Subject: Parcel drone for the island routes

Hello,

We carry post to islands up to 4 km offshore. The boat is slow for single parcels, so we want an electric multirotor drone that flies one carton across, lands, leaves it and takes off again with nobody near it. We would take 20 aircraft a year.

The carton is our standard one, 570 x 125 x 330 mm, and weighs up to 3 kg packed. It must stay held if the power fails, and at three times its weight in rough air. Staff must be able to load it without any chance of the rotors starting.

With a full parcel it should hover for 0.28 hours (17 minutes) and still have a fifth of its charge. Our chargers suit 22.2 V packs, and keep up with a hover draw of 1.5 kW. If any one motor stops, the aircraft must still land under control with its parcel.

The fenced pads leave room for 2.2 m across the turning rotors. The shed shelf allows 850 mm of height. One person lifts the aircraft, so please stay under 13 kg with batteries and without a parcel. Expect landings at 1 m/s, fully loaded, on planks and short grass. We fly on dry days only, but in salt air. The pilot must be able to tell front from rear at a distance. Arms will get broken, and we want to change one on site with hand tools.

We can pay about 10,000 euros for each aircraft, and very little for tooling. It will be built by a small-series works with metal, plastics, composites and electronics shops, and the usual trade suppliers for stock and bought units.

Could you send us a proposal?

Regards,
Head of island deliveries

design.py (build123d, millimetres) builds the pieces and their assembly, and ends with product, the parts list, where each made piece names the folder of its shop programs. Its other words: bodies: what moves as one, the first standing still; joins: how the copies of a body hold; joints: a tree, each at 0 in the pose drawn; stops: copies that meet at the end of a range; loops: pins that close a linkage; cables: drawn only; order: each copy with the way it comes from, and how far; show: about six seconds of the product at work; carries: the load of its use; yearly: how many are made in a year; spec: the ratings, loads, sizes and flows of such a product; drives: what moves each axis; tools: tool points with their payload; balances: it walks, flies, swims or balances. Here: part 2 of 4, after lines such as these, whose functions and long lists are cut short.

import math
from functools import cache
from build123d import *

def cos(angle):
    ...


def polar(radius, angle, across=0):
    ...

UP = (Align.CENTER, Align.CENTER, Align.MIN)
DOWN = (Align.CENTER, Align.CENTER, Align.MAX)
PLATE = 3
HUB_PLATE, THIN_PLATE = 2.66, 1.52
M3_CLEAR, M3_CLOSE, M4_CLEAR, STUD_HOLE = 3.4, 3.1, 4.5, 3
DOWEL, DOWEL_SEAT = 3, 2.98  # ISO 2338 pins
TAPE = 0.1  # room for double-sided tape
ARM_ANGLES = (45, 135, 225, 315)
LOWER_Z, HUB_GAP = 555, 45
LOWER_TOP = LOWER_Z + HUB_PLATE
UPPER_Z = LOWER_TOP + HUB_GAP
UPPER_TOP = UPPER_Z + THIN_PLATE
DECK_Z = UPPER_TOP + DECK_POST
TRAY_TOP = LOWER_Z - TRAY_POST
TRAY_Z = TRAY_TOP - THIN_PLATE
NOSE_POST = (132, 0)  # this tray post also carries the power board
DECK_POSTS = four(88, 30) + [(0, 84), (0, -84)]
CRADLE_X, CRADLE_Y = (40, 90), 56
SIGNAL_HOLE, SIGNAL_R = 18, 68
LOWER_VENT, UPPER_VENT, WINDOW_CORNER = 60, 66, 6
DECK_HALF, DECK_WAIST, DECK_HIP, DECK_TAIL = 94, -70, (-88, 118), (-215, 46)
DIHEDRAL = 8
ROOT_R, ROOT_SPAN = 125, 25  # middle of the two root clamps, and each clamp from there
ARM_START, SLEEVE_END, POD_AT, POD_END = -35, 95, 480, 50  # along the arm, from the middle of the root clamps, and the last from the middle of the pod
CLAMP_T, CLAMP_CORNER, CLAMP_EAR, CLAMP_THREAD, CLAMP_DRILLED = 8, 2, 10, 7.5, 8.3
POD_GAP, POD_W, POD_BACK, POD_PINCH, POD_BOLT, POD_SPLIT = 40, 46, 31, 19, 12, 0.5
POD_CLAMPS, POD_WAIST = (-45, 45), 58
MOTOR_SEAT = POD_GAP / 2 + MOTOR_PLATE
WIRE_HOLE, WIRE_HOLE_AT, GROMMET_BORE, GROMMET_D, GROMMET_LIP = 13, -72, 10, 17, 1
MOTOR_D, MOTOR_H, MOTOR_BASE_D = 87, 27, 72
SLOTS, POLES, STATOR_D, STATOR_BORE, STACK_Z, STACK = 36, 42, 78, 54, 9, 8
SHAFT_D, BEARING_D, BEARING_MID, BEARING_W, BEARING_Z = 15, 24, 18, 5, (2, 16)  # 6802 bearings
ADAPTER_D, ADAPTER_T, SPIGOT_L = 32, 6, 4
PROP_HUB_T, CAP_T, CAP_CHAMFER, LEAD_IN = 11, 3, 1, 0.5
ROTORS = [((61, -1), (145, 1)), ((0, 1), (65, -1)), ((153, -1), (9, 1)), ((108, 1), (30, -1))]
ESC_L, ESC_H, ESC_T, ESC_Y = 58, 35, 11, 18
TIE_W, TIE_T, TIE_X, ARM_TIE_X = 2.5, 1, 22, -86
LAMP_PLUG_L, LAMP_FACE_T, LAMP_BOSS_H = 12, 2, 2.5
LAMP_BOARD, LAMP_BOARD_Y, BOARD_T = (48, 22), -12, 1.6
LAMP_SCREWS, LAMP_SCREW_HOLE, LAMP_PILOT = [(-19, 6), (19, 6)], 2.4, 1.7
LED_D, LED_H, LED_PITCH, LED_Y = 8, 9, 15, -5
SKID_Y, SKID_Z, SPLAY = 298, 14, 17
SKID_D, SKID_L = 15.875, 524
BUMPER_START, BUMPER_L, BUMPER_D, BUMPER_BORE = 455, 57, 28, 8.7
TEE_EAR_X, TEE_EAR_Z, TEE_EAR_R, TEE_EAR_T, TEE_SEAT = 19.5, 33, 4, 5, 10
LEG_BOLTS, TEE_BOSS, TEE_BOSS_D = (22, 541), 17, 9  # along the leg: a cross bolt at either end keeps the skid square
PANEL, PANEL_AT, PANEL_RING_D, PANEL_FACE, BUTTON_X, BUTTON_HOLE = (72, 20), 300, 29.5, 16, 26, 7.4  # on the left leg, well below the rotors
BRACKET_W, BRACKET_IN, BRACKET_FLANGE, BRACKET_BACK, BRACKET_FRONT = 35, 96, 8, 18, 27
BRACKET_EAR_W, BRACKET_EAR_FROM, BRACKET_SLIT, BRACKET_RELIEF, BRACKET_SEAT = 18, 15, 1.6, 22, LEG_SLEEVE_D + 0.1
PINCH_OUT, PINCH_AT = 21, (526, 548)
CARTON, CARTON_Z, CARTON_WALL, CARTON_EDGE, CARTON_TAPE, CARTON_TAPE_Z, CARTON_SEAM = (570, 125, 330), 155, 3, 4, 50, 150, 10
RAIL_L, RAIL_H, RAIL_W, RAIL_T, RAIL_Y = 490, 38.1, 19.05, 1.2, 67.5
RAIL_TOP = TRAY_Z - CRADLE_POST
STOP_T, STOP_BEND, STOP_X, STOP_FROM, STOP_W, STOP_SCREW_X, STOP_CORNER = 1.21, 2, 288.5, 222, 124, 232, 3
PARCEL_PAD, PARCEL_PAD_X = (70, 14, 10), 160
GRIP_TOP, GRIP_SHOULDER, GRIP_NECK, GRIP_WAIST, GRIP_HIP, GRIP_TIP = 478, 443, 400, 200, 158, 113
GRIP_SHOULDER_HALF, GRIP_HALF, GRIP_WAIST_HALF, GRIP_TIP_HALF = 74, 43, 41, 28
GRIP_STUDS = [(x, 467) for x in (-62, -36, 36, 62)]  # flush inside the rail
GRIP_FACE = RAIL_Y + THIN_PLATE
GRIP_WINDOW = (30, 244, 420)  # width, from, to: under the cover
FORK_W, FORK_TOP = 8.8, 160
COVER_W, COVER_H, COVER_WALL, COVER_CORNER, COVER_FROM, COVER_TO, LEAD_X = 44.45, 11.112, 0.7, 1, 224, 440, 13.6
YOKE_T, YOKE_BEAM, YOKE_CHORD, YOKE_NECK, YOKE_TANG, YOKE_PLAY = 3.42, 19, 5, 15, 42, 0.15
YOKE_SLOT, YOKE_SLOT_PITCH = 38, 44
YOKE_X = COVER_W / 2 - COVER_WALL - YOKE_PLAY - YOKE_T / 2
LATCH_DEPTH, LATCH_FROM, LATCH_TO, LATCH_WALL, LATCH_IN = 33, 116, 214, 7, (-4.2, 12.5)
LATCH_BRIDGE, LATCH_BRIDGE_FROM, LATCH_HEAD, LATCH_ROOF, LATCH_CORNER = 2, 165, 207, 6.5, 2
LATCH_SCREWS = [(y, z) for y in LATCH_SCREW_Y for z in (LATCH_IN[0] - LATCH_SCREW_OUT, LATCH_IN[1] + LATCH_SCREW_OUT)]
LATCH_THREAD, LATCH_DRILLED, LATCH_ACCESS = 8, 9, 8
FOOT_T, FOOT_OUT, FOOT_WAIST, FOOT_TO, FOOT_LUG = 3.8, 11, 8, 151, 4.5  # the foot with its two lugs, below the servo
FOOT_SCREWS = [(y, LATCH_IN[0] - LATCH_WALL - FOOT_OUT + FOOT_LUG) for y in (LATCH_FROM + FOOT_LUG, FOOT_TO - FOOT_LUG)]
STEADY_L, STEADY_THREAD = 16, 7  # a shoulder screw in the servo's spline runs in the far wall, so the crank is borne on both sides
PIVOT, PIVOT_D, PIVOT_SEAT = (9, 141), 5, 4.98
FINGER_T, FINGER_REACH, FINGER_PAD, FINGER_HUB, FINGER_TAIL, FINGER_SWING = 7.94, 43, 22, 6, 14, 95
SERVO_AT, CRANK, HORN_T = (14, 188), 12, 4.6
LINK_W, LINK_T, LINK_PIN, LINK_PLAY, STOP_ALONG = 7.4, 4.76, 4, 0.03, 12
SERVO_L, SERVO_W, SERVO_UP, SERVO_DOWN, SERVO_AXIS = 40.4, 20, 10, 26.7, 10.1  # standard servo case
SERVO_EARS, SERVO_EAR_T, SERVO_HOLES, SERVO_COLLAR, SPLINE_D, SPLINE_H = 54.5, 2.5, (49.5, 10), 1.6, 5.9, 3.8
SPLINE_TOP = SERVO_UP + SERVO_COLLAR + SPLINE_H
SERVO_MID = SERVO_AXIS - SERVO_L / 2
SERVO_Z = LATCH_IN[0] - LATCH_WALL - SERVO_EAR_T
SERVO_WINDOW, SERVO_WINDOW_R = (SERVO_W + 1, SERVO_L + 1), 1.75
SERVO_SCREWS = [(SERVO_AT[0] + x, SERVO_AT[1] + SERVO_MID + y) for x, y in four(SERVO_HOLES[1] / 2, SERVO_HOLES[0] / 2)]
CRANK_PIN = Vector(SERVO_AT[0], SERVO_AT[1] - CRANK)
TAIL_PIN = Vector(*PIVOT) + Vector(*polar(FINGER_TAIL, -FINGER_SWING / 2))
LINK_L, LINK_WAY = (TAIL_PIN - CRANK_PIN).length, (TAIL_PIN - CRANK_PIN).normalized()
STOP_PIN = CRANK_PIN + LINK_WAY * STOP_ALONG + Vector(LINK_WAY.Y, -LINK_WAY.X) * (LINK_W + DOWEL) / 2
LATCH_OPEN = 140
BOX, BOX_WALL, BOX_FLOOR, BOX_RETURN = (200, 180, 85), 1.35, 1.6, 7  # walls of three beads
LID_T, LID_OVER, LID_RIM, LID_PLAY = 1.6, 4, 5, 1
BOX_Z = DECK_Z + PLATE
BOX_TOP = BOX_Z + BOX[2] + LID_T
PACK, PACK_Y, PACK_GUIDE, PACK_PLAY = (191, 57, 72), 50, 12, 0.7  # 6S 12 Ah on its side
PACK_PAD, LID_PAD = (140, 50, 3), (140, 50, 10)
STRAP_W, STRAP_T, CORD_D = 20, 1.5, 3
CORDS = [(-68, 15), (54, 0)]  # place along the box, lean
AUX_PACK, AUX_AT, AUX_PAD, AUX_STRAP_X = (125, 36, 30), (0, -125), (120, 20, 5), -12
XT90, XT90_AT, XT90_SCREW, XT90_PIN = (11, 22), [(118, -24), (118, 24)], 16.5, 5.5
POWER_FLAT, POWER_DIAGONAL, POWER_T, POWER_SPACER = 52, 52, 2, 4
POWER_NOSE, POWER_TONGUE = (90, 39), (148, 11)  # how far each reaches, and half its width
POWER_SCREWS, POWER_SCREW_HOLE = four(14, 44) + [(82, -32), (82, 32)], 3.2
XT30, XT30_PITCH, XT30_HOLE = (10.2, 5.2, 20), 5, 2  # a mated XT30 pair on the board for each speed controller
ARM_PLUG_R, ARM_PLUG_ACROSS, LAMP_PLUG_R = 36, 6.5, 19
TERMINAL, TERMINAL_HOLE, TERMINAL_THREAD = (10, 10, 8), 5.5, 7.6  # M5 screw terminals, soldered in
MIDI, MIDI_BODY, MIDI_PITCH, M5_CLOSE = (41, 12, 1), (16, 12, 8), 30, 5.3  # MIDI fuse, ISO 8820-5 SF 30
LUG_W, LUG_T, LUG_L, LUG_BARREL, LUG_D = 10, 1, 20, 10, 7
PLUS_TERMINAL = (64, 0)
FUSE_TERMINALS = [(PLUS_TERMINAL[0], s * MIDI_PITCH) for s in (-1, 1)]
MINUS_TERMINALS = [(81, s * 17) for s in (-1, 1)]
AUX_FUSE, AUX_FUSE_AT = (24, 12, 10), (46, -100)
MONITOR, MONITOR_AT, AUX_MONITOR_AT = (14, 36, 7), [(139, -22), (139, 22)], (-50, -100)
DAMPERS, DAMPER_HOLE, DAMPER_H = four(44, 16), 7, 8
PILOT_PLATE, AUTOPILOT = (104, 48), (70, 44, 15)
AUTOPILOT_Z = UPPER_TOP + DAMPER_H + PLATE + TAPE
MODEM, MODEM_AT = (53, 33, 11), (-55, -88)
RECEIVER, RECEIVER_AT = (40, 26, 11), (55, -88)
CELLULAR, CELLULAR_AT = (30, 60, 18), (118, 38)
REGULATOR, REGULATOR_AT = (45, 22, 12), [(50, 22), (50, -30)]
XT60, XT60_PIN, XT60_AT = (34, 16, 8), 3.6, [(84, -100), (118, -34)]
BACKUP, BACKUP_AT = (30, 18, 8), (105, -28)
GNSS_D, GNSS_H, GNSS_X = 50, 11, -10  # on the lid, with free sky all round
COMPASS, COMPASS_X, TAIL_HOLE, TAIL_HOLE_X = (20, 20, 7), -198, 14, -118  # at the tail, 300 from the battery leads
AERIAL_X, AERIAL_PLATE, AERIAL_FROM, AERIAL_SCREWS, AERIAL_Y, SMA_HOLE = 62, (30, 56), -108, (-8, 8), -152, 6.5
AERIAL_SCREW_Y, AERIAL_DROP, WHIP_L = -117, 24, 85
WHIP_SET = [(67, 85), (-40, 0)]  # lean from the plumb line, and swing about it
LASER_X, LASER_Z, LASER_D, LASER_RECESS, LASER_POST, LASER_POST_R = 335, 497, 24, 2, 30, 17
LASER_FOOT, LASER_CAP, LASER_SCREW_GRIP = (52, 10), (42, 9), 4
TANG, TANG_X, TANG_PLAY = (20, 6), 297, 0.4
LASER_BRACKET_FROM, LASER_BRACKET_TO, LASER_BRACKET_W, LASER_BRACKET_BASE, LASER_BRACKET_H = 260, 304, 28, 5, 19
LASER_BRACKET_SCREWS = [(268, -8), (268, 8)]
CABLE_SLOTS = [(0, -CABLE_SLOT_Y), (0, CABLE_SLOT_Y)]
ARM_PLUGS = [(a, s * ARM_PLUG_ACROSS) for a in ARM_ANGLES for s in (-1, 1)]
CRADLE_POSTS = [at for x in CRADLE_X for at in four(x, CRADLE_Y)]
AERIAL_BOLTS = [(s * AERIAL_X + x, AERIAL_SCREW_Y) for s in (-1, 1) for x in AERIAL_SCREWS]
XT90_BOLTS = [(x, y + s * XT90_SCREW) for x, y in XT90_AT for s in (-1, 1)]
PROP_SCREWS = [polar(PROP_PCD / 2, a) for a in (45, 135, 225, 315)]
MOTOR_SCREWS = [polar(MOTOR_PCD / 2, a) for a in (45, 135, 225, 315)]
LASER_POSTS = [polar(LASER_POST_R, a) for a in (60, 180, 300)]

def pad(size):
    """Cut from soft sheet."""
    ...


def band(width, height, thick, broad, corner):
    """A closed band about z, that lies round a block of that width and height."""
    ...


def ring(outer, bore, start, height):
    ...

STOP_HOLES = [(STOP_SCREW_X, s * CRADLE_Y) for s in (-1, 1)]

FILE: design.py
@cache
def make_gripper_arm():
    """y is the height above the floor."""
    half = [(GRIP_TIP_HALF, GRIP_TIP), (GRIP_HALF, GRIP_HIP), (GRIP_WAIST_HALF, GRIP_WAIST), (GRIP_HALF, GRIP_WAIST + 20), (GRIP_HALF, GRIP_NECK - 35), (GRIP_WAIST_HALF, GRIP_NECK),
            (GRIP_SHOULDER_HALF, GRIP_SHOULDER), (GRIP_SHOULDER_HALF, GRIP_TOP)]
    with BuildPart() as arm:
        with BuildSketch() as outline:
            Polygon(*half, *[(-x, y) for x, y in half[::-1]], align=None)
            fillet([v for v in outline.vertices() if GRIP_TIP < v.Y < GRIP_SHOULDER], 40)
            fillet([v for v in outline.vertices() if v.Y in (GRIP_TIP, GRIP_SHOULDER, GRIP_TOP)], 6)
            with Locations((0, GRIP_TIP)):
                SlotOverall(2 * (FORK_TOP - GRIP_TIP), FORK_W, rotation=90, mode=Mode.SUBTRACT)  # the finger swings through here
            width, start, end = GRIP_WINDOW
            with Locations((0, (start + end) / 2)):
                RectangleRounded(width, end - start, WINDOW_CORNER, mode=Mode.SUBTRACT)
        extrude(amount=THIN_PLATE)
        with Locations(GRIP_STUDS + [(-z, y) for y, z in LATCH_SCREWS + FOOT_SCREWS]):
            Hole(M3_CLEAR / 2)
    return arm.part


@cache
def make_lead_cover():
    """x is the height above the floor. The servo's lead runs inside."""
    with BuildPart() as cover:
        with BuildSketch(Plane.YZ.offset(COVER_FROM)):
            RectangleRounded(COVER_W, COVER_H, COVER_CORNER)
            RectangleRounded(COVER_W - 2 * COVER_WALL, COVER_H - 2 * COVER_WALL, COVER_CORNER - COVER_WALL, mode=Mode.SUBTRACT)
        extrude(amount=COVER_TO - COVER_FROM)
    return cover.part


@cache
def make_yoke():
    """Bridges both rails, on which it lies at y = 0; its two tangs reach down into the covers."""
    inside, outside = GRIP_FACE + COVER_WALL + YOKE_PLAY, GRIP_FACE + COVER_H - COVER_WALL - YOKE_PLAY
    mouth, neck = COVER_TO - RAIL_TOP, inside + YOKE_NECK
    tip = mouth - YOKE_TANG
    half = [(inside, 0), (inside, tip + 3), (inside + 1.5, tip), (outside - 1.5, tip), (outside, tip + 3), (outside, mouth + 1), (neck - 1, mouth + 13), (neck, 4), (inside, YOKE_BEAM)]
    with BuildPart() as yoke:
        with BuildSketch() as outline:
            Polygon(*half, *[(-x, y) for x, y in half[::-1]], align=None)
            fillet([v for v in outline.vertices() if v.Y == 0], 2.4)
            fillet([v for v in outline.vertices() if v.Y > 1 or mouth < v.Y < -YOKE_BEAM], 6)
            with GridLocations(YOKE_SLOT_PITCH, 0, 3, 1):
                with Locations((0, YOKE_BEAM / 2)):
                    SlotOverall(YOKE_SLOT, YOKE_BEAM - 2 * YOKE_CHORD, mode=Mode.SUBTRACT)
        extrude(amount=YOKE_T)
    return yoke.part


def latch_base():
    """What the latch body stands on, seen from the arm: x up from the floor, y along its pins."""
    low, high = LATCH_IN[0] - LATCH_WALL, LATCH_IN[1] + LATCH_WALL
    lug, waist, step = low - FOOT_OUT, low - FOOT_WAIST, 2 * FOOT_LUG
    with BuildSketch() as base:
        Polygon((LATCH_FROM, lug), (LATCH_FROM + step, lug), (LATCH_FROM + step + 4, waist), (FOOT_TO - step - 4, waist), (FOOT_TO - step, lug), (FOOT_TO, lug), (FOOT_TO, low),
                (LATCH_TO, low), (LATCH_TO, high), (LATCH_FROM, high), align=None)
        fillet([v for v in base.vertices() if v.Y < low + 1 and v.X < LATCH_TO and v.Y > lug + 1], LATCH_ROOF)
        fillet(base.vertices().group_by(Axis.Y)[0], FOOT_LUG - 0.5)
        fillet(base.vertices().group_by(Axis.Y)[-1], LATCH_CORNER)
    return base.sketch


@cache
def make_latch_body():
    low, high = LATCH_IN[0] - LATCH_WALL, LATCH_IN[1] + LATCH_WALL
    with BuildPart() as body:
        with BuildSketch(Plane.XY.offset(low)):
            with Locations((0, LATCH_FROM)):
                Rectangle(LATCH_DEPTH, LATCH_TO - LATCH_FROM, align=(Align.MIN, Align.MIN))
        extrude(amount=high - low)
        fillet(body.edges().filter_by(Axis.X).group_by(Axis.Z)[-1], LATCH_CORNER)
        with BuildSketch(Plane.YZ):
            add(latch_base())
        extrude(amount=FOOT_T)
        with BuildSketch(Plane.YZ):
            with Locations((LATCH_FROM, sum(LATCH_IN) / 2)):
                RectangleRounded(2 * (LATCH_HEAD - LATCH_FROM), LATCH_IN[1] - LATCH_IN[0], LATCH_ROOF)
        extrude(amount=LATCH_DEPTH - LATCH_BRIDGE, mode=Mode.SUBTRACT)
        with BuildSketch(Plane.YZ):
            with Locations((LATCH_FROM, sum(LATCH_IN) / 2)):
                RectangleRounded(2 * (LATCH_BRIDGE_FROM - LATCH_FROM), LATCH_IN[1] - LATCH_IN[0], LATCH_ROOF)
        extrude(amount=LATCH_DEPTH, mode=Mode.SUBTRACT)
        with BuildSketch(Plane.XY.offset(low)):
            with Locations((SERVO_AT[0], SERVO_AT[1] + SERVO_MID)):
                RectangleRounded(*SERVO_WINDOW, SERVO_WINDOW_R)
            with Locations(SERVO_SCREWS):
                Circle(2)  # M4
        extrude(amount=LATCH_WALL + 3, mode=Mode.SUBTRACT)
        with BuildSketch():
            with Locations(CRANK_PIN):
                Circle(LATCH_ACCESS / 2)
            with Locations(STOP_PIN):
                Circle(DOWEL_SEAT / 2)
            with Locations(SERVO_AT):
                Circle((LINK_PIN + LINK_PLAY) / 2)  # bears the steady screw
        extrude(amount=high, mode=Mode.SUBTRACT)
        with Locations(PIVOT):
            Hole(PIVOT_SEAT / 2)
        for d, depth in ((3, LATCH_THREAD), (2.5, LATCH_DRILLED)):  # M3
            with BuildSketch(Plane.YZ):
                with Locations(LATCH_SCREWS):
                    Circle(d / 2)
            extrude(amount=depth, mode=Mode.SUBTRACT)
        with BuildSketch(Plane.YZ):
            with Locations(FOOT_SCREWS):
                Circle(1.5)  # M3
        extrude(amount=FOOT_T, mode=Mode.SUBTRACT)
    return body.part


FINGER_TAIL_AT = polar(FINGER_TAIL, -FINGER_SWING / 2)


@cache
def make_finger():
    """About its pivot, closed."""
    top = CARTON_Z - PIVOT[1]
    with BuildPart() as finger:
        with BuildSketch() as outline:
            Polygon((-FINGER_REACH, top), (-FINGER_REACH, top - 4), (-FINGER_PAD, 1), (-4, -FINGER_HUB - 1), (7, -15), (14, -15), (14, -7), (FINGER_HUB, 4), (0, FINGER_HUB + 1), (-11, 8), (-FINGER_PAD + 2, top), align=None)
            fillet([v for v in outline.vertices() if v.X < 1 - FINGER_REACH], 1.5)
            fillet([v for v in outline.vertices() if v.X > -FINGER_PAD - 1], 3.5)
        extrude(amount=FINGER_T)
        Hole((PIVOT_D + LINK_PLAY) / 2)
        with Locations(FINGER_TAIL_AT):
            Hole(1.5)  # M3
    return finger.part


@cache
def make_latch_link():
    with BuildPart() as link:
        with BuildSketch():
            with Locations((LINK_L / 2, 0)):
                SlotCenterToCenter(LINK_L, LINK_W)
        extrude(amount=LINK_T)
        with Locations((0, 0), (LINK_L, 0)):
            Hole((LINK_PIN + LINK_PLAY) / 2)
    return link.part


@cache
def make_servo_case():
    with BuildPart() as case:
        with BuildSketch(Plane.XY.offset(-SERVO_DOWN)):
            with Locations((SERVO_MID, 0)):
                RectangleRounded(SERVO_L, SERVO_W, 1)
        extrude(amount=SERVO_UP + SERVO_DOWN)
        with BuildSketch():
            with Locations((SERVO_MID, 0)):
                RectangleRounded(SERVO_EARS, SERVO_W, 1.6)
                with GridLocations(*SERVO_HOLES, 2, 2):
                    Circle(2.2, mode=Mode.SUBTRACT)
        extrude(amount=SERVO_EAR_T)
        with BuildSketch(Plane.XY.offset(7 - SERVO_DOWN)):
            with Locations((SERVO_MID, 0)):
                Rectangle(SERVO_L + 1, SERVO_W + 1)
                Rectangle(SERVO_L - 0.6, SERVO_W - 0.6, mode=Mode.SUBTRACT)
        extrude(amount=0.3, mode=Mode.SUBTRACT)  # seam of the floor
        with Locations((0, 0, SERVO_UP)):
            Cylinder(6.5, SERVO_COLLAR, align=UP)
        with Locations((0, 0, SERVO_UP + SERVO_COLLAR)):
            Cylinder(SPLINE_D / 2 + 0.05, 8, align=DOWN, mode=Mode.SUBTRACT)
    return case.part


@cache
def make_servo_output():
    with BuildPart() as output:
        with Locations((0, 0, SERVO_UP + SERVO_COLLAR - 8)):
            Cylinder(SPLINE_D / 2, 8 + SPLINE_H, align=UP)  # 25-tooth spline
        with Locations((0, 0, SPLINE_TOP)):
            Cylinder(1.5, STEADY_THREAD, align=DOWN, mode=Mode.SUBTRACT)  # M3
    return output.part


HORN_Z = FINGER_T / 2 - HORN_T - SERVO_Z


@cache
def make_servo_horn():
    with BuildPart() as horn:
        with BuildSketch(Plane.XY.offset(HORN_Z)):
            Circle(5.5)
            with Locations((-CRANK / 2, 0)):
                SlotCenterToCenter(CRANK, 7.4)
        extrude(amount=HORN_T)
        with Locations((0, 0, HORN_Z)):
            Cylinder(4.5, HORN_Z - SERVO_UP - SERVO_COLLAR - 0.3, align=DOWN)  # hub on the spline
        with Locations((0, 0, SPLINE_TOP)):
            Cylinder(SPLINE_D / 2, SPLINE_H, align=DOWN, mode=Mode.SUBTRACT)
        Hole(M3_CLOSE / 2)
        with Locations((-CRANK, 0)):
            Hole(1.5)
    return horn.part


@cache
def make_shoulder_screw(shoulder, threaded):
    with BuildPart() as screw:
        with Locations((0, 0, shoulder)):
            Cylinder(3.5, 3, align=UP)
        chamfer(screw.edges().group_by(Axis.Z)[-1], 0.3)
        Cylinder(LINK_PIN / 2, shoulder, align=UP)
        Cylinder(1.5, threaded, align=DOWN)
        with BuildSketch(Plane.XY.offset(shoulder + 3)):
            RegularPolygon(1, 6, major_radius=False)
        extrude(amount=-1.5, mode=Mode.SUBTRACT)
    return screw.part


@cache
def make_carton():
    with BuildPart() as carton:
        Box(*CARTON, align=UP)
        fillet(carton.edges(), CARTON_EDGE)
        with Locations((0, 0, CARTON[2] / 2)):
            Box(*[v - 2 * CARTON_WALL for v in CARTON], mode=Mode.SUBTRACT)
        with Locations((0, -CARTON[1] / 2, CARTON_SEAM)):
            Box(CARTON[0] - 2 * CARTON_EDGE - 2, 2, 1.5, mode=Mode.SUBTRACT)  # seam of the closing flap
    return carton.part


@cache
def make_carton_tape():
    return band(CARTON[0], CARTON[1], 0.3, CARTON_TAPE, CARTON_EDGE)


# ======================================================================== Top box and batteries

@cache
def make_top_box():
    length, width, height = BOX
    with BuildPart() as box:
        with BuildSketch():
            RectangleRounded(length, width, 3)
        extrude(amount=height)
        with BuildSketch(Plane.XY.offset(BOX_FLOOR)):
            RectangleRounded(length - 2 * BOX_WALL, width - 2 * BOX_WALL, 1.4)
            with Locations((length / 2, 0)):
                Rectangle(10, width - 2 * BOX_RETURN)  # the packs slide in here
        extrude(amount=height, mode=Mode.SUBTRACT)
        with BuildSketch(Plane.XY.offset(BOX_FLOOR)):  # guides and back stops
            with Locations([(0, s * PACK_Y + t * (PACK[1] / 2 + PACK_PLAY + BOX_WALL / 2)) for s in (-1, 1) for t in (-1, 1)]):
                Rectangle(length - 2 * BOX_WALL, BOX_WALL)
        extrude(amount=PACK_GUIDE)
        with BuildSketch(Plane.XY.offset(BOX_FLOOR)):
            with Locations([(-length / 2 + 1, s * PACK_Y + t * 15) for s in (-1, 1) for t in (-1, 1)]):
                Rectangle(length - PACK[0] - 1, BOX_WALL, align=(Align.MIN, Align.CENTER))
        extrude(amount=height - 20)
        with Locations(DECK_POSTS):
            Hole(3.2)  # the deck's screw heads locate the box
    return box.part


@cache
def make_box_lid():
    length, width, _ = BOX
    with BuildPart() as lid:
        with BuildSketch():
            with Locations((-LID_OVER / 2, 0)):
                RectangleRounded(length + LID_OVER, width + 2 * LID_OVER, 5)
        extrude(amount=LID_T)
        with BuildSketch():  # locating rim
            RectangleRounded(length - 2 * BOX_WALL - LID_PLAY, width - 2 * BOX_WALL - LID_PLAY, 2)
            RectangleRounded(length - 4 * BOX_WALL - LID_PLAY, width - 4 * BOX_WALL - LID_PLAY, 1, mode=Mode.SUBTRACT)
        extrude(amount=-LID_RIM)
    return lid.part


def block(size, edge):
    with BuildPart() as piece:
        Box(*size, align=UP)
        fillet(piece.edges(), edge)
    return piece.part


@cache
def make_flight_pack():
    return block(PACK, 4)


@cache
def make_avionics_pack():
    return block(AUX_PACK, 4)


@cache
def make_main_fuse():
    """Its strip lies on z = 0."""
    with BuildPart() as fuse:
        with BuildSketch():
            RectangleRounded(*MIDI[:2], 3)
            with GridLocations(MIDI_PITCH, 0, 2, 1):
                Circle(M5_CLOSE / 2, mode=Mode.SUBTRACT)
        extrude(amount=MIDI[2])
        with Locations((0, 0, MIDI[2] / 2)):
            Box(*MIDI_BODY)
    return fuse.part


@cache
def make_terminal():
    with BuildPart() as terminal:
        Box(*TERMINAL, align=UP)
        Cylinder(TERMINAL_HOLE / 2 - 0.1, POWER_T, align=DOWN)
        with Locations((0, 0, TERMINAL[2])):
            Cylinder(2.5, TERMINAL_THREAD, align=DOWN, mode=Mode.SUBTRACT)  # M5
    return terminal.part


@cache
def make_ring_lug():
    """Its palm lies on z = 0, and its barrel points to +x."""
    with BuildPart() as lug:
        with BuildSketch():
            Circle(LUG_W / 2)
            Rectangle(LUG_L - LUG_BARREL + 1, LUG_D - 1, align=(Align.MIN, Align.CENTER))
            Circle(M5_CLOSE / 2, mode=Mode.SUBTRACT)
        extrude(amount=LUG_T)
        with BuildSketch(Plane.YZ.offset(LUG_L)):
            with Locations((0, LUG_D / 2 - 0.2)):
                Circle(LUG_D / 2)
        extrude(amount=-LUG_BARREL)
    return lug.part


@cache
def make_arm_socket():
    with BuildPart() as socket:
        with BuildSketch():
            RectangleRounded(*XT30[:2], 1.5)
        extrude(amount=XT30[2] / 2)
        with GridLocations(XT30_PITCH, 0, 2, 1):
            Cylinder(XT30_HOLE / 2 - 0.1, POWER_T + 0.5, align=DOWN)
        with BuildSketch(Plane.XY.offset(XT30[2] / 2)):
            RectangleRounded(XT30[0] - 1.6, XT30[1] - 1.6, 0.7)
        extrude(amount=-5, mode=Mode.SUBTRACT)
    return socket.part


@cache
def make_arm_plug():
    with BuildPart() as plug:
        with BuildSketch(Plane.XY.offset(XT30[2] / 2)):
            RectangleRounded(*XT30[:2], 1.5)
        extrude(amount=XT30[2] / 2)
        with BuildSketch(Plane.XY.offset(XT30[2] / 2)):
            RectangleRounded(XT30[0] - 1.6, XT30[1] - 1.6, 0.7)
        extrude(amount=-5)
    return plug.part


@cache
def make_avionics_fuse():
    return block(AUX_FUSE, 1.5)


@cache
def make_pack_pad():
    return pad(PACK_PAD)


@cache
def make_lid_pad():
    return pad(LID_PAD)


@cache
def make_avionics_pad():
    return pad(AUX_PAD)


@cache
def make_pack_strap():
    return band(BOX[0] + LID_OVER, BOX_TOP - DECK_Z, STRAP_T, STRAP_W, 0.1)


AUX_STRAP_H = THIN_PLATE + AUX_PAD[2] + AUX_PACK[2]


@cache
def make_avionics_strap():
    return band(AUX_PACK[1], AUX_STRAP_H, STRAP_T, STRAP_W, 0.1)


def cord(lean):
    """An elastic loop round the box and the deck, in a plane that leans about y."""
    width, height = 2 * DECK_HALF + CORD_D, (BOX_TOP - DECK_Z + 2 * STRAP_T + CORD_D) / cos(lean)
    with BuildPart() as loop:
        with BuildSketch(mode=Mode.PRIVATE) as path:
            RectangleRounded(width, height, 3)
        with BuildSketch(Plane((width / 2, 0, 0), z_dir=(0, 1, 0))):
            Circle(CORD_D / 2)
        sweep(path=path.wire())
    return loop.part


@cache
def make_rear_cord():
    return cord(CORDS[0][1])


@cache
def make_front_cord():
    return cord(CORDS[1][1])


@cache
def make_battery_socket():
    with BuildPart() as socket:
        with BuildSketch(Plane.XY.offset(-9)):
            RectangleRounded(*XT90, 2)
        extrude(amount=23)
        with BuildSketch():
            SlotOverall(2 * XT90_SCREW + 9, XT90[0] + 2, rotation=90)
        extrude(amount=3)
        with BuildSketch(Plane.XY.offset(14)):
            RectangleRounded(XT90[0] - 2.4, XT90[1] - 2.4, 1)
        extrude(amount=-10, mode=Mode.SUBTRACT)
        with Locations((0, -XT90_SCREW), (0, XT90_SCREW)):
            Hole(1.6)
    return socket.part


@cache
def make_battery_plug():
    with BuildPart() as plug:
        with BuildSketch(Plane.XY.offset(14)):
            RectangleRounded(*XT90, 2)
        extrude(amount=18)
        with Locations([(s * XT90[0] / 2, 0, z) for s in (-1, 1) for z in (19, 22, 25)]):
            Box(1, XT90[1] - 8, 1.4, mode=Mode.SUBTRACT)  # finger grips
        with BuildSketch(Plane.XY.offset(14)):
            RectangleRounded(XT90[0] - 2.4, XT90[1] - 2.4, 1)
        extrude(amount=-10)
    return plug.part


@cache
def make_inline_connector():
    with BuildPart() as pair:
        Box(*XT60, align=UP)
        chamfer(pair.edges().filter_by(Axis.X), 1.5)
        with Locations([(x, 0, XT60[2]) for x in (-12, -9, 0, 9, 12)]):
            Box(1, XT60[1], 1, mode=Mode.SUBTRACT)
    return pair.part


# ======================================================================== Avionics

@cache
def make_power_board():
    with BuildPart() as board:
        with BuildSketch() as outline:
            Rectangle(2 * POWER_FLAT, 2 * POWER_FLAT)
            Rectangle(2 * POWER_DIAGONAL, 2 * POWER_DIAGONAL, rotation=45, mode=Mode.INTERSECT)
            for reach, half in (POWER_NOSE, POWER_TONGUE):
                Rectangle(reach, 2 * half, align=(Align.MIN, Align.CENTER))
            fillet(outline.vertices(), 2)
        extrude(amount=POWER_T)
        with Locations(POWER_SCREWS + [NOSE_POST]):
            Hole(POWER_SCREW_HOLE / 2)
        with Locations([polar(ARM_PLUG_R + s * XT30_PITCH / 2, angle, across) for angle, across in ARM_PLUGS for s in (-1, 1)]):
            Hole(XT30_HOLE / 2)
        with Locations([PLUS_TERMINAL] + FUSE_TERMINALS + MINUS_TERMINALS):
            Hole(TERMINAL_HOLE / 2)
    return board.part


@cache
def make_damper():
    neck = DAMPER_HOLE / 2
    with BuildPart() as damper:
        with BuildSketch(Plane.XZ):
            lower, upper = ([(2, -t - 1.5), (4, -t - 1.5), (4.6, -t), (neck, -t), (neck, 0), (5.2, 0), (5.2, 1), (4.5, 1.5), (6, 3)] for t in (THIN_PLATE, PLATE))
            Polygon(*lower, *[(r, DAMPER_H - z) for r, z in upper[::-1]], align=None)
        revolve(axis=Axis.Z)
    return damper.part


def module(size, sockets=()):
    """A cased module on its base; sockets: (x, y) on its sides, at half height."""
    with BuildPart() as case:
        with BuildSketch():
            RectangleRounded(size[0], size[1], 2.5)
        extrude(amount=size[2])
        chamfer(case.edges().group_by(Axis.Z)[-1], 1)
        for x, y in sockets:
            with Locations((x, y, size[2] / 2)):
                Box(4, 4, 4, mode=Mode.SUBTRACT)
    return case.part


ESC_PORTS, BAY_PORTS, END_PORTS = (24, 30), (-15, -9, -3, 3, 9, 15), (-12, -4, 4)


@cache
def make_autopilot():
    along = [s * x for s in (-1, 1) for x in ESC_PORTS] + list(BAY_PORTS)
    return module(AUTOPILOT, [(x, s * AUTOPILOT[1] / 2) for s in (-1, 1) for x in along] + [(s * AUTOPILOT[0] / 2, y) for s in (-1, 1) for y in END_PORTS])


@cache
def make_modem():
    return module(MODEM, [(15, MODEM[1] / 2), (-AERIAL_X - MODEM_AT[0], -MODEM[1] / 2)])


@cache
def make_receiver():
    return module(RECEIVER, [(-12, RECEIVER[1] / 2), (AERIAL_X - RECEIVER_AT[0], -RECEIVER[1] / 2)])


@cache
def make_cellular_modem():
    return module(CELLULAR, [(-CELLULAR[0] / 2, 6)])


@cache
def make_regulator():
    return module(REGULATOR, [(s * REGULATOR[0] / 2, y) for s in (-1, 1) for y in (-5, 5)])


@cache
def make_backup_regulator():
    return module(BACKUP, [(-BACKUP[0] / 2, y) for y in (-4, 4)])


@cache
def make_cell_monitor():
    return module(MONITOR, [(0, s * MONITOR[1] / 2) for s in (-1, 1)] + [(-MONITOR[0] / 2, s * 12) for s in (-1, 1)])


@cache
def make_compass():
    return module(COMPASS, [(COMPASS[0] / 2, 0)])


@cache
def make_satellite_receiver():
    with BuildPart() as puck:
        Cylinder(GNSS_D / 2, GNSS_H, align=UP)
        fillet(puck.edges().sort_by(Axis.Z)[-1], 4)
    return puck.part


@cache
def make_push_button():
    with BuildPart() as button:
        with Locations((0, 0, -PLATE)):
            Cylinder(4.75, 10, align=DOWN)
        with Locations((0, 0, -PLATE)):
            Cylinder(3.5, PLATE + 4, align=UP)  # M7 x 0.75 neck
        Cylinder(2, 9, align=UP)
    return button.part


def panel_nut(d, flats):
    with BuildPart() as nut:
        with BuildSketch():
            RegularPolygon(flats / 2, 6, major_radius=False)
            Circle(d / 2, mode=Mode.SUBTRACT)
        extrude(amount=2)
    return nut.part


@cache
def make_button_nut():
    return panel_nut(7, 10)


@cache
def make_aerial_nut():
    return panel_nut(6.35, 8)


@cache
def make_aerial_plate():
    width, length = AERIAL_PLATE
    with BuildPart() as plate:
        with BuildSketch():
            with Locations((0, AERIAL_FROM - length / 2)):
                RectangleRounded(width, length, 3)
        extrude(amount=PLATE)
        with Locations([(x, AERIAL_SCREW_Y) for x in AERIAL_SCREWS]):
            Hole(M3_CLEAR / 2)
        with Locations((0, AERIAL_Y)):
            Hole(SMA_HOLE / 2)  # SMA bulkhead
    return plate.part


@cache
def make_aerial_base():
    with BuildPart() as base:
        Cylinder(6.35 / 2, PLATE + 4, align=UP)  # 1/4-36 neck
        Cylinder(4.5, AERIAL_DROP - 7, align=DOWN)
        with Locations((0, 0, -AERIAL_DROP)):
            Sphere(4)
            Cylinder(2.5, 8, align=UP)
    return base.part


@cache
def make_aerial_whip():
    with BuildPart() as whip:
        Cone(2.2, 3, WHIP_L, align=DOWN)
        fillet(whip.edges().sort_by(Axis.Z)[0], 1.5)
        Sphere(4, mode=Mode.SUBTRACT)
    return whip.part


def laser_disc(d, t, edge):
    """Its face toward the sensor lies on z = 0, and the disc below."""
    with BuildPart() as disc:
        Cylinder(d / 2, t, align=DOWN)
        fillet(disc.edges().sort_by(Axis.Z)[0], edge)
        Cylinder(LASER_D / 2 + 0.2, LASER_RECESS, align=DOWN, mode=Mode.SUBTRACT)
        with Locations(LASER_POSTS):
            Hole(M3_CLEAR / 2)
        with Locations([(x, y, -LASER_SCREW_GRIP) for x, y in LASER_POSTS]):
            Cylinder(3.1, t, align=DOWN, mode=Mode.SUBTRACT)
    return disc.part


@cache
def make_laser_foot():
    with BuildPart() as foot:
        add(laser_disc(*LASER_FOOT, 3))
        with Locations((TANG_X - LASER_X + 4, 0)):
            Box(22, *TANG, align=DOWN)
        Hole(9)  # the downward beam
        with Locations((TANG_X - LASER_X, 0)):
            Hole(M3_CLEAR / 2)
    return foot.part


@cache
def make_laser_cap():
    return laser_disc(LASER_CAP[0] + 2, LASER_CAP[1], 1.5)

@cache
def make_laser_bracket():
    """Stands on the end stop at z = 0."""
    slot_top = LASER_Z + LASER_FOOT[1] - RAIL_TOP - STOP_T
    with BuildPart() as bracket:
        with BuildSketch(Plane.XZ) as side:
            Polygon((LASER_BRACKET_FROM, 0), (LASER_BRACKET_TO, 0), (LASER_BRACKET_TO, LASER_BRACKET_H), (LASER_BRACKET_FROM + 20, LASER_BRACKET_H), (LASER_BRACKET_FROM + 15, LASER_BRACKET_BASE),
                    (LASER_BRACKET_FROM, LASER_BRACKET_BASE), align=None)
            fillet([v for v in side.vertices() if v.Y > 1], 2)
        extrude(amount=LASER_BRACKET_W / 2, both=True)
        with Locations((TANG_X + 3, 0, slot_top + TANG_PLAY)):
            Box(20.4, TANG[0] + TANG_PLAY, TANG[1] + TANG_PLAY, align=DOWN, mode=Mode.SUBTRACT)
        with Locations(LASER_BRACKET_SCREWS + [(TANG_X, 0)]):
            Hole(M3_CLEAR / 2)
    return bracket.part


LASER_H = LASER_POST + 2 * LASER_RECESS


@cache
def make_laser_sensor():
    with BuildPart() as sensor:
        Cylinder(LASER_D / 2, LASER_H, align=UP)
        Cylinder(7, 3, align=DOWN)  # downward lens
    return sensor.part


@cache
def make_laser_lens():
    with BuildPart() as lens:
        with BuildSketch(Plane.YZ):
            with Locations((0, LASER_H - 12)):
                Circle(5)
        extrude(amount=30)
        Cylinder(LASER_D / 2, LASER_H, align=UP, mode=Mode.SUBTRACT)
    return lens.part


# ======================================================================== Standard parts

@cache
def make_cap_screw(d, length):  # ISO 4762
    head, key = {3: (5.5, 2.5), 4: (7, 3)}[d]
    with BuildPart() as screw:
        Cylinder(head / 2, d, align=UP)
        chamfer(screw.edges().sort_by(Axis.Z)[-1], 0.3)
        Cylinder(d / 2, length, align=DOWN)
        with BuildSketch(Plane.XY.offset(d)):
            RegularPolygon(key / 2, 6, major_radius=False)
        extrude(amount=-0.55 * d, mode=Mode.SUBTRACT)
    return screw.part


@cache
def make_button_screw(d, length):  # ISO 7380
    head, high, key = 1.9 * d, 0.55 * d, {3: 2, 4: 2.5, 5: 3}[d]
    with BuildPart() as screw:
        with BuildSketch(Plane.XZ):
            Polygon((0, -length), (d / 2, -length), (d / 2, 0), (head / 2, 0), (head / 2, 0.2 * high), (0.4 * head, 0.65 * high), (0.23 * head, high), (0, high), align=None)
        revolve(axis=Axis.Z)
        with BuildSketch(Plane.XY.offset(high)):
            RegularPolygon(key / 2, 6, major_radius=False)
        extrude(amount=-0.65 * high, mode=Mode.SUBTRACT)
    return screw.part


@cache
def make_tapping_screw():
    with BuildPart() as screw:
        Cylinder(2.1, 1.8, align=UP)
        chamfer(screw.edges().sort_by(Axis.Z)[-1], 0.7)
        Cylinder(1.1, 6.5, align=DOWN)
        with Locations((0, 0, 1.8)):
            Box(2, 0.5, 2, mode=Mode.SUBTRACT)
            Box(0.5, 2, 2, mode=Mode.SUBTRACT)
    return screw.part


@cache
def make_lock_nut(d):  # ISO 10511
    flats = {3: 5.5, 4: 7}[d]
    with BuildPart() as nut:
        with BuildSketch():
            RegularPolygon(flats / 2, 6, major_radius=False)
        extrude(amount=0.8 * d)
        Cylinder(0.47 * flats, d + 1, align=UP)
        Hole(d / 2)
    return nut.part


@cache
def make_clinch_stud(length):  # M3; its head lies flush in the sheet, at z = 0
    with BuildPart() as stud:
        Cylinder(STUD_HOLE / 2, length, align=UP)
        chamfer(stud.edges().sort_by(Axis.Z)[-1], 0.35)
    return stud.part


@cache
def make_standoff(length):  # M3 in both ends
    with BuildPart() as post:
        with BuildSketch():
            RegularPolygon(2.75, 6, major_radius=False)
        extrude(amount=length)
        with Locations((0, 0, 0), (0, 0, length - 8)):
            Cylinder(1.5, 8, align=UP, mode=Mode.SUBTRACT)
    return post.part


@cache
def make_dowel(d, length):  # ISO 2338
    with BuildPart() as pin:
        Cylinder(d / 2, length, align=UP)
        chamfer(pin.edges().filter_by(GeomType.CIRCLE), d / 10)
    return pin.part


@cache
def make_board_spacer():
    return ring(6, 3.2, 0, POWER_SPACER)


@cache
def make_finger_spacer():
    return ring(7, 5.2, 0, 8)


# ======================================================================== Where each copy stands, what joins it, and the order of assembly

PLACES, joins, order = {}, [], []
bodies, joints, loops, stops, drives = {"frame": []}, [], [], [], []
WORLD, FLIP = Location(), Rot(180, 0, 0)
PX, NX, PY, NY, PZ, NZ = (1, 0, 0), (-1, 0, 0), (0, 1, 0), (0, -1, 0), (0, 0, 1), (0, 0, -1)


def copy(name, at):
    """Sets one more copy of a piece, and gives its name."""
    PLACES.setdefault(name, []).append(at)
    return f"{name}-{len(PLACES[name])}"


def copies(name, frame, points, z, turn=WORLD):
    return [copy(name, frame * Pos(x, y, z) * turn) for x, y in points]


def point(frame, *p):
    return [round(v, 3) for v in (frame * Pos(*p)).position]


def way(frame, direction):
    return [round(v, 5) for v in (frame * Pos(*direction)).position - frame.position]


def put(names, direction=None, travel=30, frame=WORLD):
    step = {"put": [names] if isinstance(names, str) else list(names)}
    return step | {"from": way(frame, direction), "travel": travel} if direction else step


def tied(names):
    return {"put": list(names), "in_place": "tied"}


def group(name, *steps):
    order.append({"group": name, "steps": list(steps)})
    return "@" + name


def join(kind, first, *others):  # "glue" is epoxy on tubes, plugs, covers and yokes, but double-sided tape under pads, modules and the laser
    joins.extend([first, other, kind] for other in others)


# ---- Arms with their pods
ARMS = [Rot(0, 0, a) * Pos(ROOT_R, 0, LOWER_TOP + HUB_GAP / 2) * Rot(0, -DIHEDRAL, 0) for a in ARM_ANGLES]
PODS = [arm * Pos(POD_AT, 0, 0) for arm in ARMS]
CORNERS = ["front left", "rear left", "rear right", "front right"]
ROTOR_RATED, ROTOR_PEAK, ROTOR_RPM = 0.9, 1.4, 3100  # N m at 16 A and at the controller's limit of 25 A; rpm that the motor holds at that torque, 170 rpm/V
POD_THRUST = 65  # N from a coaxial pair at the current limit, which the propellers reach at 2730 rpm in still air
# The pinch screws of all arm clamps are drawn to 0.6 N m
arm_groups, sleeves, rotor_steps = [], [], []
for arm, pod, corner, rotors, angle in zip(ARMS, PODS, CORNERS, ROTORS, ARM_ANGLES):
    arm_tube, sleeve = copy("Arm tube", arm), copy("Arm sleeve", arm)
    bush = copy("Arm bush", arm * Pos(ARM_START, 0, 0) * Rot(0, 90, 0))
    liner = copy("Arm liner", arm)
    join("glue", arm_tube, sleeve, bush, liner)
    sleeves.append(sleeve)
    clamps, motors, side_steps, escs = [], [], [], []
    for level, side, (stands, sense) in zip(("upper", "lower"), (pod, pod * FLIP), rotors):
        name, upper = f"{corner} {level} rotor", level == "upper"
        clamps.append(copies("Pod cap" if upper else "Pod saddle", side, [(x, 0) for x in POD_CLAMPS], POD_GAP / 2, FLIP))
        join("clamp", arm_tube, *clamps[-1])
        seat = side * Pos(0, 0, MOTOR_SEAT)
        rotor = seat * Rot(0, 0, stands if upper else -stands)
        fixed = [copy("Motor base", seat), copy("Motor stator", seat), copy("Motor winding", seat)] + [copy("Motor bearing outer ring", seat * Pos(0, 0, z)) for z in BEARING_Z]
        turning = [copy("Motor bell", rotor), copy("Motor magnet ring", rotor), copy("Motor circlip", rotor)] + [copy("Motor bearing inner ring", rotor * Pos(0, 0, z)) for z in BEARING_Z]
        motors.append(group(f"{corner} {level} motor", put(fixed + turning), put(copy("Motor plate", side * Pos(0, 0, POD_GAP / 2)), NZ, 20, side),
                            put(copies("Cap screw M4x8", side, MOTOR_SCREWS, POD_GAP / 2, FLIP), NZ, 20, side)))
        hub = rotor * Pos(0, 0, MOTOR_H + ADAPTER_T)
        fitted = [copy("Propeller adapter", rotor * Pos(0, 0, MOTOR_H)), copy("Propeller CCW" if sense > 0 else "Propeller CW", hub if upper else hub * Pos(0, 0, PROP_HUB_T) * FLIP),
                  copy("Propeller cap", hub * Pos(0, 0, PROP_HUB_T))]
        screws, spinner = copies("Button screw M3x25", hub, PROP_SCREWS, PROP_HUB_T + CAP_T), copy("Spinner", hub * Pos(0, 0, PROP_HUB_T + CAP_T))
        rotor_steps += [put(piece, PZ, 50, side) for piece in (*fitted, screws, spinner)]
        bodies[name] = turning + fitted + screws + [spinner]
        joints.append({"name": name, "type": "hinge", "on": "frame", "moves": name, "at": point(seat, 0, 0, STACK_Z + STACK / 2), "axis": way(pod, (0, 0, sense))})
        drives.append({"joint": name, "by": [fixed[1], turning[1]], "rated": ROTOR_RATED, "peak": ROTOR_PEAK, "speed": ROTOR_RPM * 6, "brake": False})
        foam = copy("Controller pad", side * Pos(0, ESC_Y, 0) * Rot(90, 0, 0))
        escs.append(copy("Speed controller", side * Pos(0, ESC_Y + ESC_T / 2, 0)))
        grommet = copy("Grommet", side * Pos(WIRE_HOLE_AT, 0, 0) * Rot(-90, 0, 0))
        join("glue", foam, escs[-1], arm_tube)
        side_steps += [put(grommet, PY, 20, side), put(foam, PY, 20, side), put(escs[-1], PY, 20, side)]
    ties = [copy("Cable tie", pod * Pos(x, 0, 0) * Rot(90, 0, 0) * Rot(0, 90 if angle in (135, 225) else -90, 0)) for x in (-TIE_X, TIE_X)]
    for tie in ties:
        join("tie", tie, *escs)
    ties.append(copy("Arm tie", pod * Pos(ARM_TIE_X, 0, 0) * Rot(0, 90, 0)))
    join("tie", ties[-1], arm_tube)
    pin = copy("Dowel 3x8", pod * Pos(POD_CLAMPS[0], 0, -POD_GAP / 2))
    join("press", pin, clamps[1][0])
    lamp = pod * Pos(POD_END, 0, 0) * Rot(90, 0, 0) * Rot(0, 90, 0)
    on_board = lamp * Pos(0, LAMP_BOARD_Y, LAMP_FACE_T + LAMP_BOSS_H)
    holder, board = copy("Lamp holder", lamp), copy("Lamp board", on_board)
    leds = copies("Green LED" if "front" in corner else "Red LED", on_board, [(k * LED_PITCH, LED_Y) for k in (-1, 0, 1)], BOARD_T)
    join("glue", holder, arm_tube)
    join("solder", board, *leds)
    lamp_group = group(f"{corner} lamp", put(holder), put(board, PZ, 20, lamp), put(leds, PZ, 20, lamp), put(copies("Tapping screw", on_board, LAMP_SCREWS, BOARD_T), PZ, 20, lamp))
    bolts = [(x, s * POD_BOLT) for x in POD_CLAMPS for s in (-1, 1)]
    pinned = group(f"{corner} pinned clamp", put(clamps[1][0]), put(pin, NZ, 20, pod))
    arm_groups.append(group(
        f"{corner} arm", put(arm_tube), put(sleeve, NX, 140, arm), put(bush, NX, 20, arm), put(liner, PX, 150, arm), *side_steps, tied(ties), put(pinned, NZ, 30, pod), put(clamps[1][1], NZ, 30, pod), put(clamps[0], PZ, 30, pod),
        put(copies("Cap screw M3x20", pod, [(x, s * POD_PINCH) for x in POD_CLAMPS for s in (-1, 1)], POD_SPLIT + CLAMP_EAR), PZ, 40, pod),
        put(motors[1], NZ, 30, pod), put(copies("Cap screw M3x8", pod, bolts, -MOTOR_SEAT, FLIP), NZ, 30, pod),
        put(motors[0], PZ, 30, pod), put(copies("Cap screw M3x8", pod, bolts, MOTOR_SEAT), PZ, 30, pod), put(lamp_group, PX, 30, pod)))

# ---- Legs
SIDES = {"right": WORLD, "left": Rot(0, 0, 180)}
TOUCHDOWN = 900  # N from the hub on each leg when the loaded aircraft lands at 1 m/s
leg_groups = []
for name, side in SIDES.items():
    leg = side * Pos(0, -SKID_Y, SKID_Z) * Rot(-SPLAY, 0, 0)
    along = leg * Rot(0, -90, 0)
    skid = copy("Skid tube", leg)
    tee = copy("Tee", leg)
    steps = [put(skid), put(tee, PX, 300, leg)]
    for end in (leg, leg * Rot(0, 0, 180)):
        colour = "Red" if way(end, PX)[0] < 0 else "Black"
        plug, rod = copy("Skid plug", end * Pos(SKID_L / 2, 0, 0) * Rot(0, 90, 0)), copy(f"{colour} skid extension", end)
        bumper = copy(f"{colour} bumper", end * Pos(BUMPER_START, 0, 0) * Rot(0, 90, 0))
        join("glue", plug, skid, rod)
        join("press", bumper, rod)
        steps += [put(piece, PX, 60, end) for piece in (plug, rod, bumper)]
    leg_tube, sleeve = copy("Leg tube", along), copy("Leg sleeve", along)
    bracket = copy("Leg bracket", side * Rot(0, 0, 180) * Pos(0, BRACKET_IN, TRAY_TOP))
    join("glue", leg_tube, sleeve)
    join("clamp", tee, leg_tube)
    join("glue", tee, skid)
    join("clamp", bracket, sleeve)
    outer = leg * Rot(90, 0, 0)
    ears = [(s * TEE_EAR_X, TEE_EAR_Z) for s in (-1, 1)]
    tee_screws = copies("Cap screw M3x16", outer, ears, TEE_EAR_T) + copies("Cap screw M3x25", outer, [(0, 0)], TEE_SEAT) + copies("Cap screw M3x40", outer, [(0, LEG_BOLTS[0])], TEE_BOSS)
    tee_nuts = copies("Lock nut M3", outer, ears, -TEE_EAR_T, FLIP) + copies("Lock nut M3", outer, [(0, 0)], -TEE_SEAT, FLIP) + copies("Lock nut M3", outer, [(0, LEG_BOLTS[0])], -TEE_BOSS, FLIP)
    shoe = copy("Shoe", side * Pos(0, -SKID_Y, 0))
    join("glue", shoe, tee)
    steps += [put(shoe, NZ), put(leg_tube, PZ, 40, leg), put(tee_screws, NY, 50, leg), put(tee_nuts, PY, 30, leg)]
    if name == "left":
        PANEL_PLACE = leg * Pos(0, 0, PANEL_AT)
        panel, on_panel = copy("Button panel", PANEL_PLACE), PANEL_PLACE * Rot(90, 0, 0)
        buttons = [copy(button, on_panel * Pos(x, 0, PANEL_FACE)) for button, x in (("Arming button", -BUTTON_X), ("Load button", BUTTON_X))]
        join("glue", panel, leg_tube)
        steps += [put(panel, PZ, 300, leg), put(buttons, PY, 30, leg), put(copies("Button nut", on_panel, [(-BUTTON_X, 0), (BUTTON_X, 0)], PANEL_FACE), NY, 30, leg)]
    pinch, cross = [(s, -PINCH_OUT) for s in PINCH_AT], [(LEG_BOLTS[1], 0)]
    leg_groups.append(group(
        f"{name} leg", *steps, put(sleeve, PZ, 80, leg), put(bracket, PZ, 60, leg),
        put(copies("Cap screw M3x40", along, cross, BRACKET_W / 2) + copies("Cap screw M4x25", along, pinch, BRACKET_EAR_W / 2), PZ, 50, along),
        put(copies("Lock nut M3", along, cross, -BRACKET_W / 2, FLIP) + copies("Lock nut M4", along, pinch, -BRACKET_EAR_W / 2, FLIP), NZ, 30, along)))

# ---- Gripper arms with their latches and rails
LATCHES, rail_groups, fingers, covers = {}, [], [], []
SERVO_RATED, SERVO_PEAK, SERVO_SPEED = 0.67, 2, 375
for name, side in SIDES.items():
    face = side * Pos(0, -GRIP_FACE, 0) * Rot(90, 0, 0)
    latch = LATCHES[name] = face * Rot(0, -90, 0)
    servo_at = latch * Pos(*SERVO_AT, SERVO_Z) * Rot(0, 0, 90)
    servo = [copy("Servo case", servo_at), copy("Servo output", servo_at), copy("Servo horn", servo_at)]
    latch_body, finger = copy("Latch body", latch), copy("Finger", latch * Pos(*PIVOT, -FINGER_T / 2))
    link = copy("Latch link", latch * Pos(CRANK_PIN.X, CRANK_PIN.Y, FINGER_T / 2 + 0.1) * Rot(0, 0, math.degrees(math.atan2(LINK_WAY.Y, LINK_WAY.X))))
    crank_screw, tail_screw = copies("Shoulder screw", latch, [(p.X, p.Y) for p in (CRANK_PIN, TAIL_PIN)], FINGER_T / 2)
    steady = copy("Steady screw", latch * Pos(*SERVO_AT, FINGER_T / 2))
    pivot = copy("Dowel 5x30", latch * Pos(*PIVOT, LATCH_IN[0] - LATCH_WALL + 0.35))
    stop_pin = copy("Dowel 3x14", latch * Pos(STOP_PIN.X, STOP_PIN.Y, LATCH_IN[1] + LATCH_WALL - 14))
    join("press", latch_body, pivot, stop_pin)
    linkage = group(f"{name} finger", put(finger), put(link, PZ, 20, latch), put(tail_screw, PZ, 20, latch))
    latch_group = group(
        f"{name} latch", put(latch_body), put(servo, NZ, 30, latch), put(steady, PZ, 40, latch), put(copies("Cap screw M4x8", latch, SERVO_SCREWS, SERVO_Z, FLIP), NZ, 40, latch), put(linkage, NY, 90, latch),
        put(copy("Finger spacer", latch * Pos(*PIVOT, FINGER_T / 2 + 0.25)), NX, 30, latch), put(pivot, PZ, 40, latch), put(crank_screw, PZ, 30, latch), put(stop_pin, PZ, 30, latch))
    plate, cover = copy("Gripper arm", face * Pos(0, 0, -THIN_PLATE)), copy("Lead cover", face * Pos(0, 0, COVER_H / 2) * Rot(0, 0, 90))
    rail = copy("Rail", side * Pos(0, -RAIL_Y, RAIL_TOP) * Rot(0, 180, 0))
    pads = copies("Parcel pad", side, [(s * PARCEL_PAD_X, -CRADLE_Y) for s in (-1, 1)], RAIL_TOP - RAIL_T, FLIP)
    join("glue", cover, plate)
    covers.append(cover)
    stop_studs = copies("Clinch stud M3x8", side, [(s * STOP_SCREW_X, -CRADLE_Y) for s in (-1, 1)], RAIL_TOP - RAIL_T)
    arm_studs = copies("Clinch stud M3x8", face, GRIP_STUDS, -THIN_PLATE - RAIL_T)
    join("glue", rail, *pads)
    join("press", rail, *stop_studs, *arm_studs)
    rail = group(f"{name} rail", put(rail), put(stop_studs, NZ), put(arm_studs, NZ, 20, face))
    latch_screws = [screw for piece, holes in (("Button screw M3x8", LATCH_SCREWS), ("Button screw M3x6", FOOT_SCREWS)) for screw in copies(piece, face, [(-z, y) for y, z in holes], -THIN_PLATE, FLIP)]
    rail_groups.append(group(
        f"{name} gripper", put(plate), put(latch_group, PZ, 50, face), put(latch_screws, NZ, 20, face),
        put(cover, PZ, 20, face), put(rail, NZ, 20, face), put(copies("Lock nut M3", face, GRIP_STUDS, 0), PZ, 20, face), put(pads, NZ, 40)))
    bodies |= {f"{name} crank": servo[1:] + [crank_screw, steady], f"{name} link": [link], f"{name} finger": [finger, tail_screw]}
    axis = way(latch, PZ)
    joints += [{"name": f"{name} latch", "type": "hinge", "on": "frame", "moves": f"{name} crank", "at": point(latch, *SERVO_AT, 0), "axis": axis, "range": [0, LATCH_OPEN]},
               {"name": f"{name} link", "type": "hinge", "on": f"{name} crank", "moves": f"{name} link", "at": point(latch, CRANK_PIN.X, CRANK_PIN.Y, 6.5), "axis": axis},
               {"name": f"{name} finger", "type": "hinge", "on": "frame", "moves": f"{name} finger", "at": point(latch, *PIVOT, 0), "axis": axis}]
    loops.append({"between": [f"{name} link", f"{name} finger"], "at": point(latch, TAIL_PIN.X, TAIL_PIN.Y, 6.5), "axis": axis})
    stops.append({"joint": f"{name} latch", "at": 0, "between": [link, stop_pin]})
    drives.append({"joint": f"{name} latch", "by": servo[:2], "rated": SERVO_RATED, "peak": SERVO_PEAK, "speed": SERVO_SPEED, "brake": False})
    fingers.append(finger)
yokes = [copy("Yoke", Pos(s * YOKE_X - YOKE_T / 2, 0, RAIL_TOP) * Rot(90, 90, 0)) for s in (-1, 1)]
for yoke in yokes:
    join("glue", yoke, *covers)
cradle_group = group("cradle", put(rail_groups[0]), put(yokes, PZ, 110), put(rail_groups[1], NZ, 110))

# ---- Laser sensor in its cage
cage = Pos(LASER_X, 0, LASER_Z + LASER_FOOT[1])
sensor_at = cage * Pos(0, 0, -LASER_RECESS)
laser_foot, laser = copy("Laser foot", cage), [copy("Laser sensor", sensor_at), copy("Laser lens", sensor_at)]
join("glue", laser[0], laser_foot)
laser_group = group(
    "laser", put(laser_foot), put(copies("Standoff M3x30", cage, LASER_POSTS, 0), PZ), put(copies("Button screw M3x10", cage, LASER_POSTS, -LASER_SCREW_GRIP, FLIP), NZ),
    put(laser, PZ, 50), put(copy("Laser cap", cage * Pos(0, 0, LASER_POST) * FLIP), PZ),
    put(copies("Button screw M3x10", cage, LASER_POSTS, LASER_POST + LASER_SCREW_GRIP), PZ), put(copy("Laser bracket", Pos(0, 0, RAIL_TOP + STOP_T)), NX),
    put(copies("Button screw M3x25", WORLD, [(TANG_X, 0)], RAIL_TOP + STOP_T + LASER_BRACKET_H), PZ, 40), put(copies("Lock nut M3", WORLD, [(TANG_X, 0)], RAIL_TOP + STOP_T, FLIP), NZ))

# ---- Tray with radios, regulators and the cradle
tray = copy("Equipment tray", Pos(0, 0, TRAY_Z))
front_stop, rear_stop = (copy("End stop", side * Pos(0, 0, RAIL_TOP)) for side in SIDES.values())
front_nuts, rear_nuts = (copies("Lock nut M3", side, STOP_HOLES, RAIL_TOP + STOP_T) for side in SIDES.values())
laser_studs = copies("Clinch stud M3x12", WORLD, LASER_BRACKET_SCREWS, RAIL_TOP)
join("press", front_stop, *laser_studs)
stop_group = group("front stop", put(front_stop), put(laser_studs, NZ))
modules = [copy(name, Pos(*at, TRAY_TOP + TAPE)) for name, at in (("Telemetry modem", MODEM_AT), ("Control receiver", RECEIVER_AT), ("Cellular modem", CELLULAR_AT),
                                                                   ("Autopilot regulator", REGULATOR_AT[0]), ("Servo regulator", REGULATOR_AT[1]), ("Backup regulator", BACKUP_AT))]
join("glue", tray, *modules)
aerial_steps = [put(copies("Aerial plate", WORLD, [(-AERIAL_X, 0), (AERIAL_X, 0)], TRAY_TOP), PZ), put(copies("Button screw M3x10", WORLD, AERIAL_BOLTS, TRAY_TOP + PLATE), PZ),
                put(copies("Lock nut M3", WORLD, AERIAL_BOLTS, TRAY_Z, FLIP), NZ)]
for x, (lean, swing) in zip((-AERIAL_X, AERIAL_X), WHIP_SET):
    at = Pos(x, AERIAL_Y, TRAY_TOP)
    aerial_steps += [put([copy("Aerial base", at), copy("Aerial whip", at * Pos(0, 0, -AERIAL_DROP) * Rot(0, 0, swing) * Rot(0, lean, 0))], NZ), put(copy("Aerial nut", at * Pos(0, 0, PLATE)), PZ)]
tray_group = group(
    "tray", put(tray), put(copies("Standoff M3x20", WORLD, CRADLE_POSTS, RAIL_TOP), NZ), put(copies("Button screw M3x8", WORLD, CRADLE_POSTS, TRAY_TOP), PZ), *aerial_steps, put(modules, PZ),
    put(cradle_group, NZ), put(copies("Button screw M3x8", WORLD, CRADLE_POSTS, RAIL_TOP - RAIL_T, FLIP), NZ, 60),
    put(stop_group, PZ, 45), put(front_nuts, PZ), put(laser_group, PZ), put(copies("Lock nut M3", WORLD, LASER_BRACKET_SCREWS, RAIL_TOP + STOP_T + LASER_BRACKET_BASE), PZ))

# ---- Upper plate with sockets, autopilot and the cell monitors
upper_plate = copy("Upper hub plate", Pos(0, 0, UPPER_Z))
dampers = copies("Damper", WORLD, DAMPERS, UPPER_TOP)
pilot_plate, autopilot = copy("Autopilot plate", Pos(0, 0, UPPER_TOP + DAMPER_H)), copy("Autopilot", Pos(0, 0, AUTOPILOT_Z))
for damper in dampers:
    join("snap", damper, upper_plate, pilot_plate)
join("glue", autopilot, pilot_plate)
plugs = [[copy("Battery socket", Pos(*at, UPPER_TOP)), copy("Battery plug", Pos(*at, UPPER_TOP))] for at in XT90_AT]
for halves in plugs:
    join("press", *halves)  # held by their sprung contacts and pulled by hand
upper_guards = copies("Upper slot guard", WORLD, CABLE_SLOTS, UPPER_Z) + copies("Signal grommet", WORLD, [polar(SIGNAL_R, a) for a in ARM_ANGLES], UPPER_Z)
monitors = copies("Cell monitor", WORLD, MONITOR_AT, UPPER_TOP + TAPE) + copies("Cell monitor", WORLD, [AUX_MONITOR_AT], UPPER_TOP + TAPE, Rot(0, 0, -90))
join("glue", upper_plate, *monitors)
upper_group = group(
    "upper plate", put(upper_plate), put(upper_guards, PZ), put(copies("Standoff M3x35", WORLD, DECK_POSTS, UPPER_TOP), PZ), put(copies("Button screw M3x8", WORLD, DECK_POSTS, UPPER_Z, FLIP), NZ),
    *[put(halves, PZ) for halves in plugs],
    put(copies("Button screw M3x10", WORLD, XT90_BOLTS, UPPER_TOP + 3), PZ, 50), put(copies("Lock nut M3", WORLD, XT90_BOLTS, UPPER_Z, FLIP), NZ),
    put(monitors, PZ), put(dampers, PZ), put(pilot_plate, PZ), put(autopilot, PZ))

# ---- Deck and top box
deck = copy("Battery deck", Pos(0, 0, DECK_Z))
compass = copy("Compass", Pos(COMPASS_X, 0, BOX_Z + TAPE))
join("glue", compass, deck)
deck_group = group("deck", put(deck), put(compass, PZ))
top_box, lid = copy("Top box", Pos(0, 0, BOX_Z)), copy("Box lid", Pos(0, 0, BOX_TOP - LID_T))
bays = [(0, s * PACK_Y) for s in (-1, 1)]
PACK_Z = BOX_Z + BOX_FLOOR + PACK_PAD[2]
pack_pads, lid_pads = copies("Pack pad", WORLD, bays, BOX_Z + BOX_FLOOR), copies("Lid pad", WORLD, bays, BOX_TOP - LID_T, FLIP)
packs = copies("Flight pack", Pos((BOX[0] - PACK[0]) / 2, 0, 0), bays, PACK_Z)
straps = copies("Pack strap", Pos(-LID_OVER / 2, 0, 0), bays, (BOX_TOP + DECK_Z) / 2, Rot(90, 0, 0))
cords = [copy(name, Pos(x + s * CORD_D, 0, (BOX_TOP + DECK_Z) / 2) * Rot(0, -lean, 0) * Rot(90, 90, 0)) for name, (x, lean) in zip(("Rear cord", "Front cord"), CORDS) for s in (-1, 1)]
join("glue", top_box, *pack_pads)
join("glue", lid, *lid_pads)
for loop in straps + cords:
    join("tie", loop, deck, lid)  # hook-and-loop straps and elastic cords open by hand, without a knot
gnss = copy("Satellite receiver", Pos(GNSS_X, 0, BOX_TOP + TAPE))
join("glue", gnss, lid)
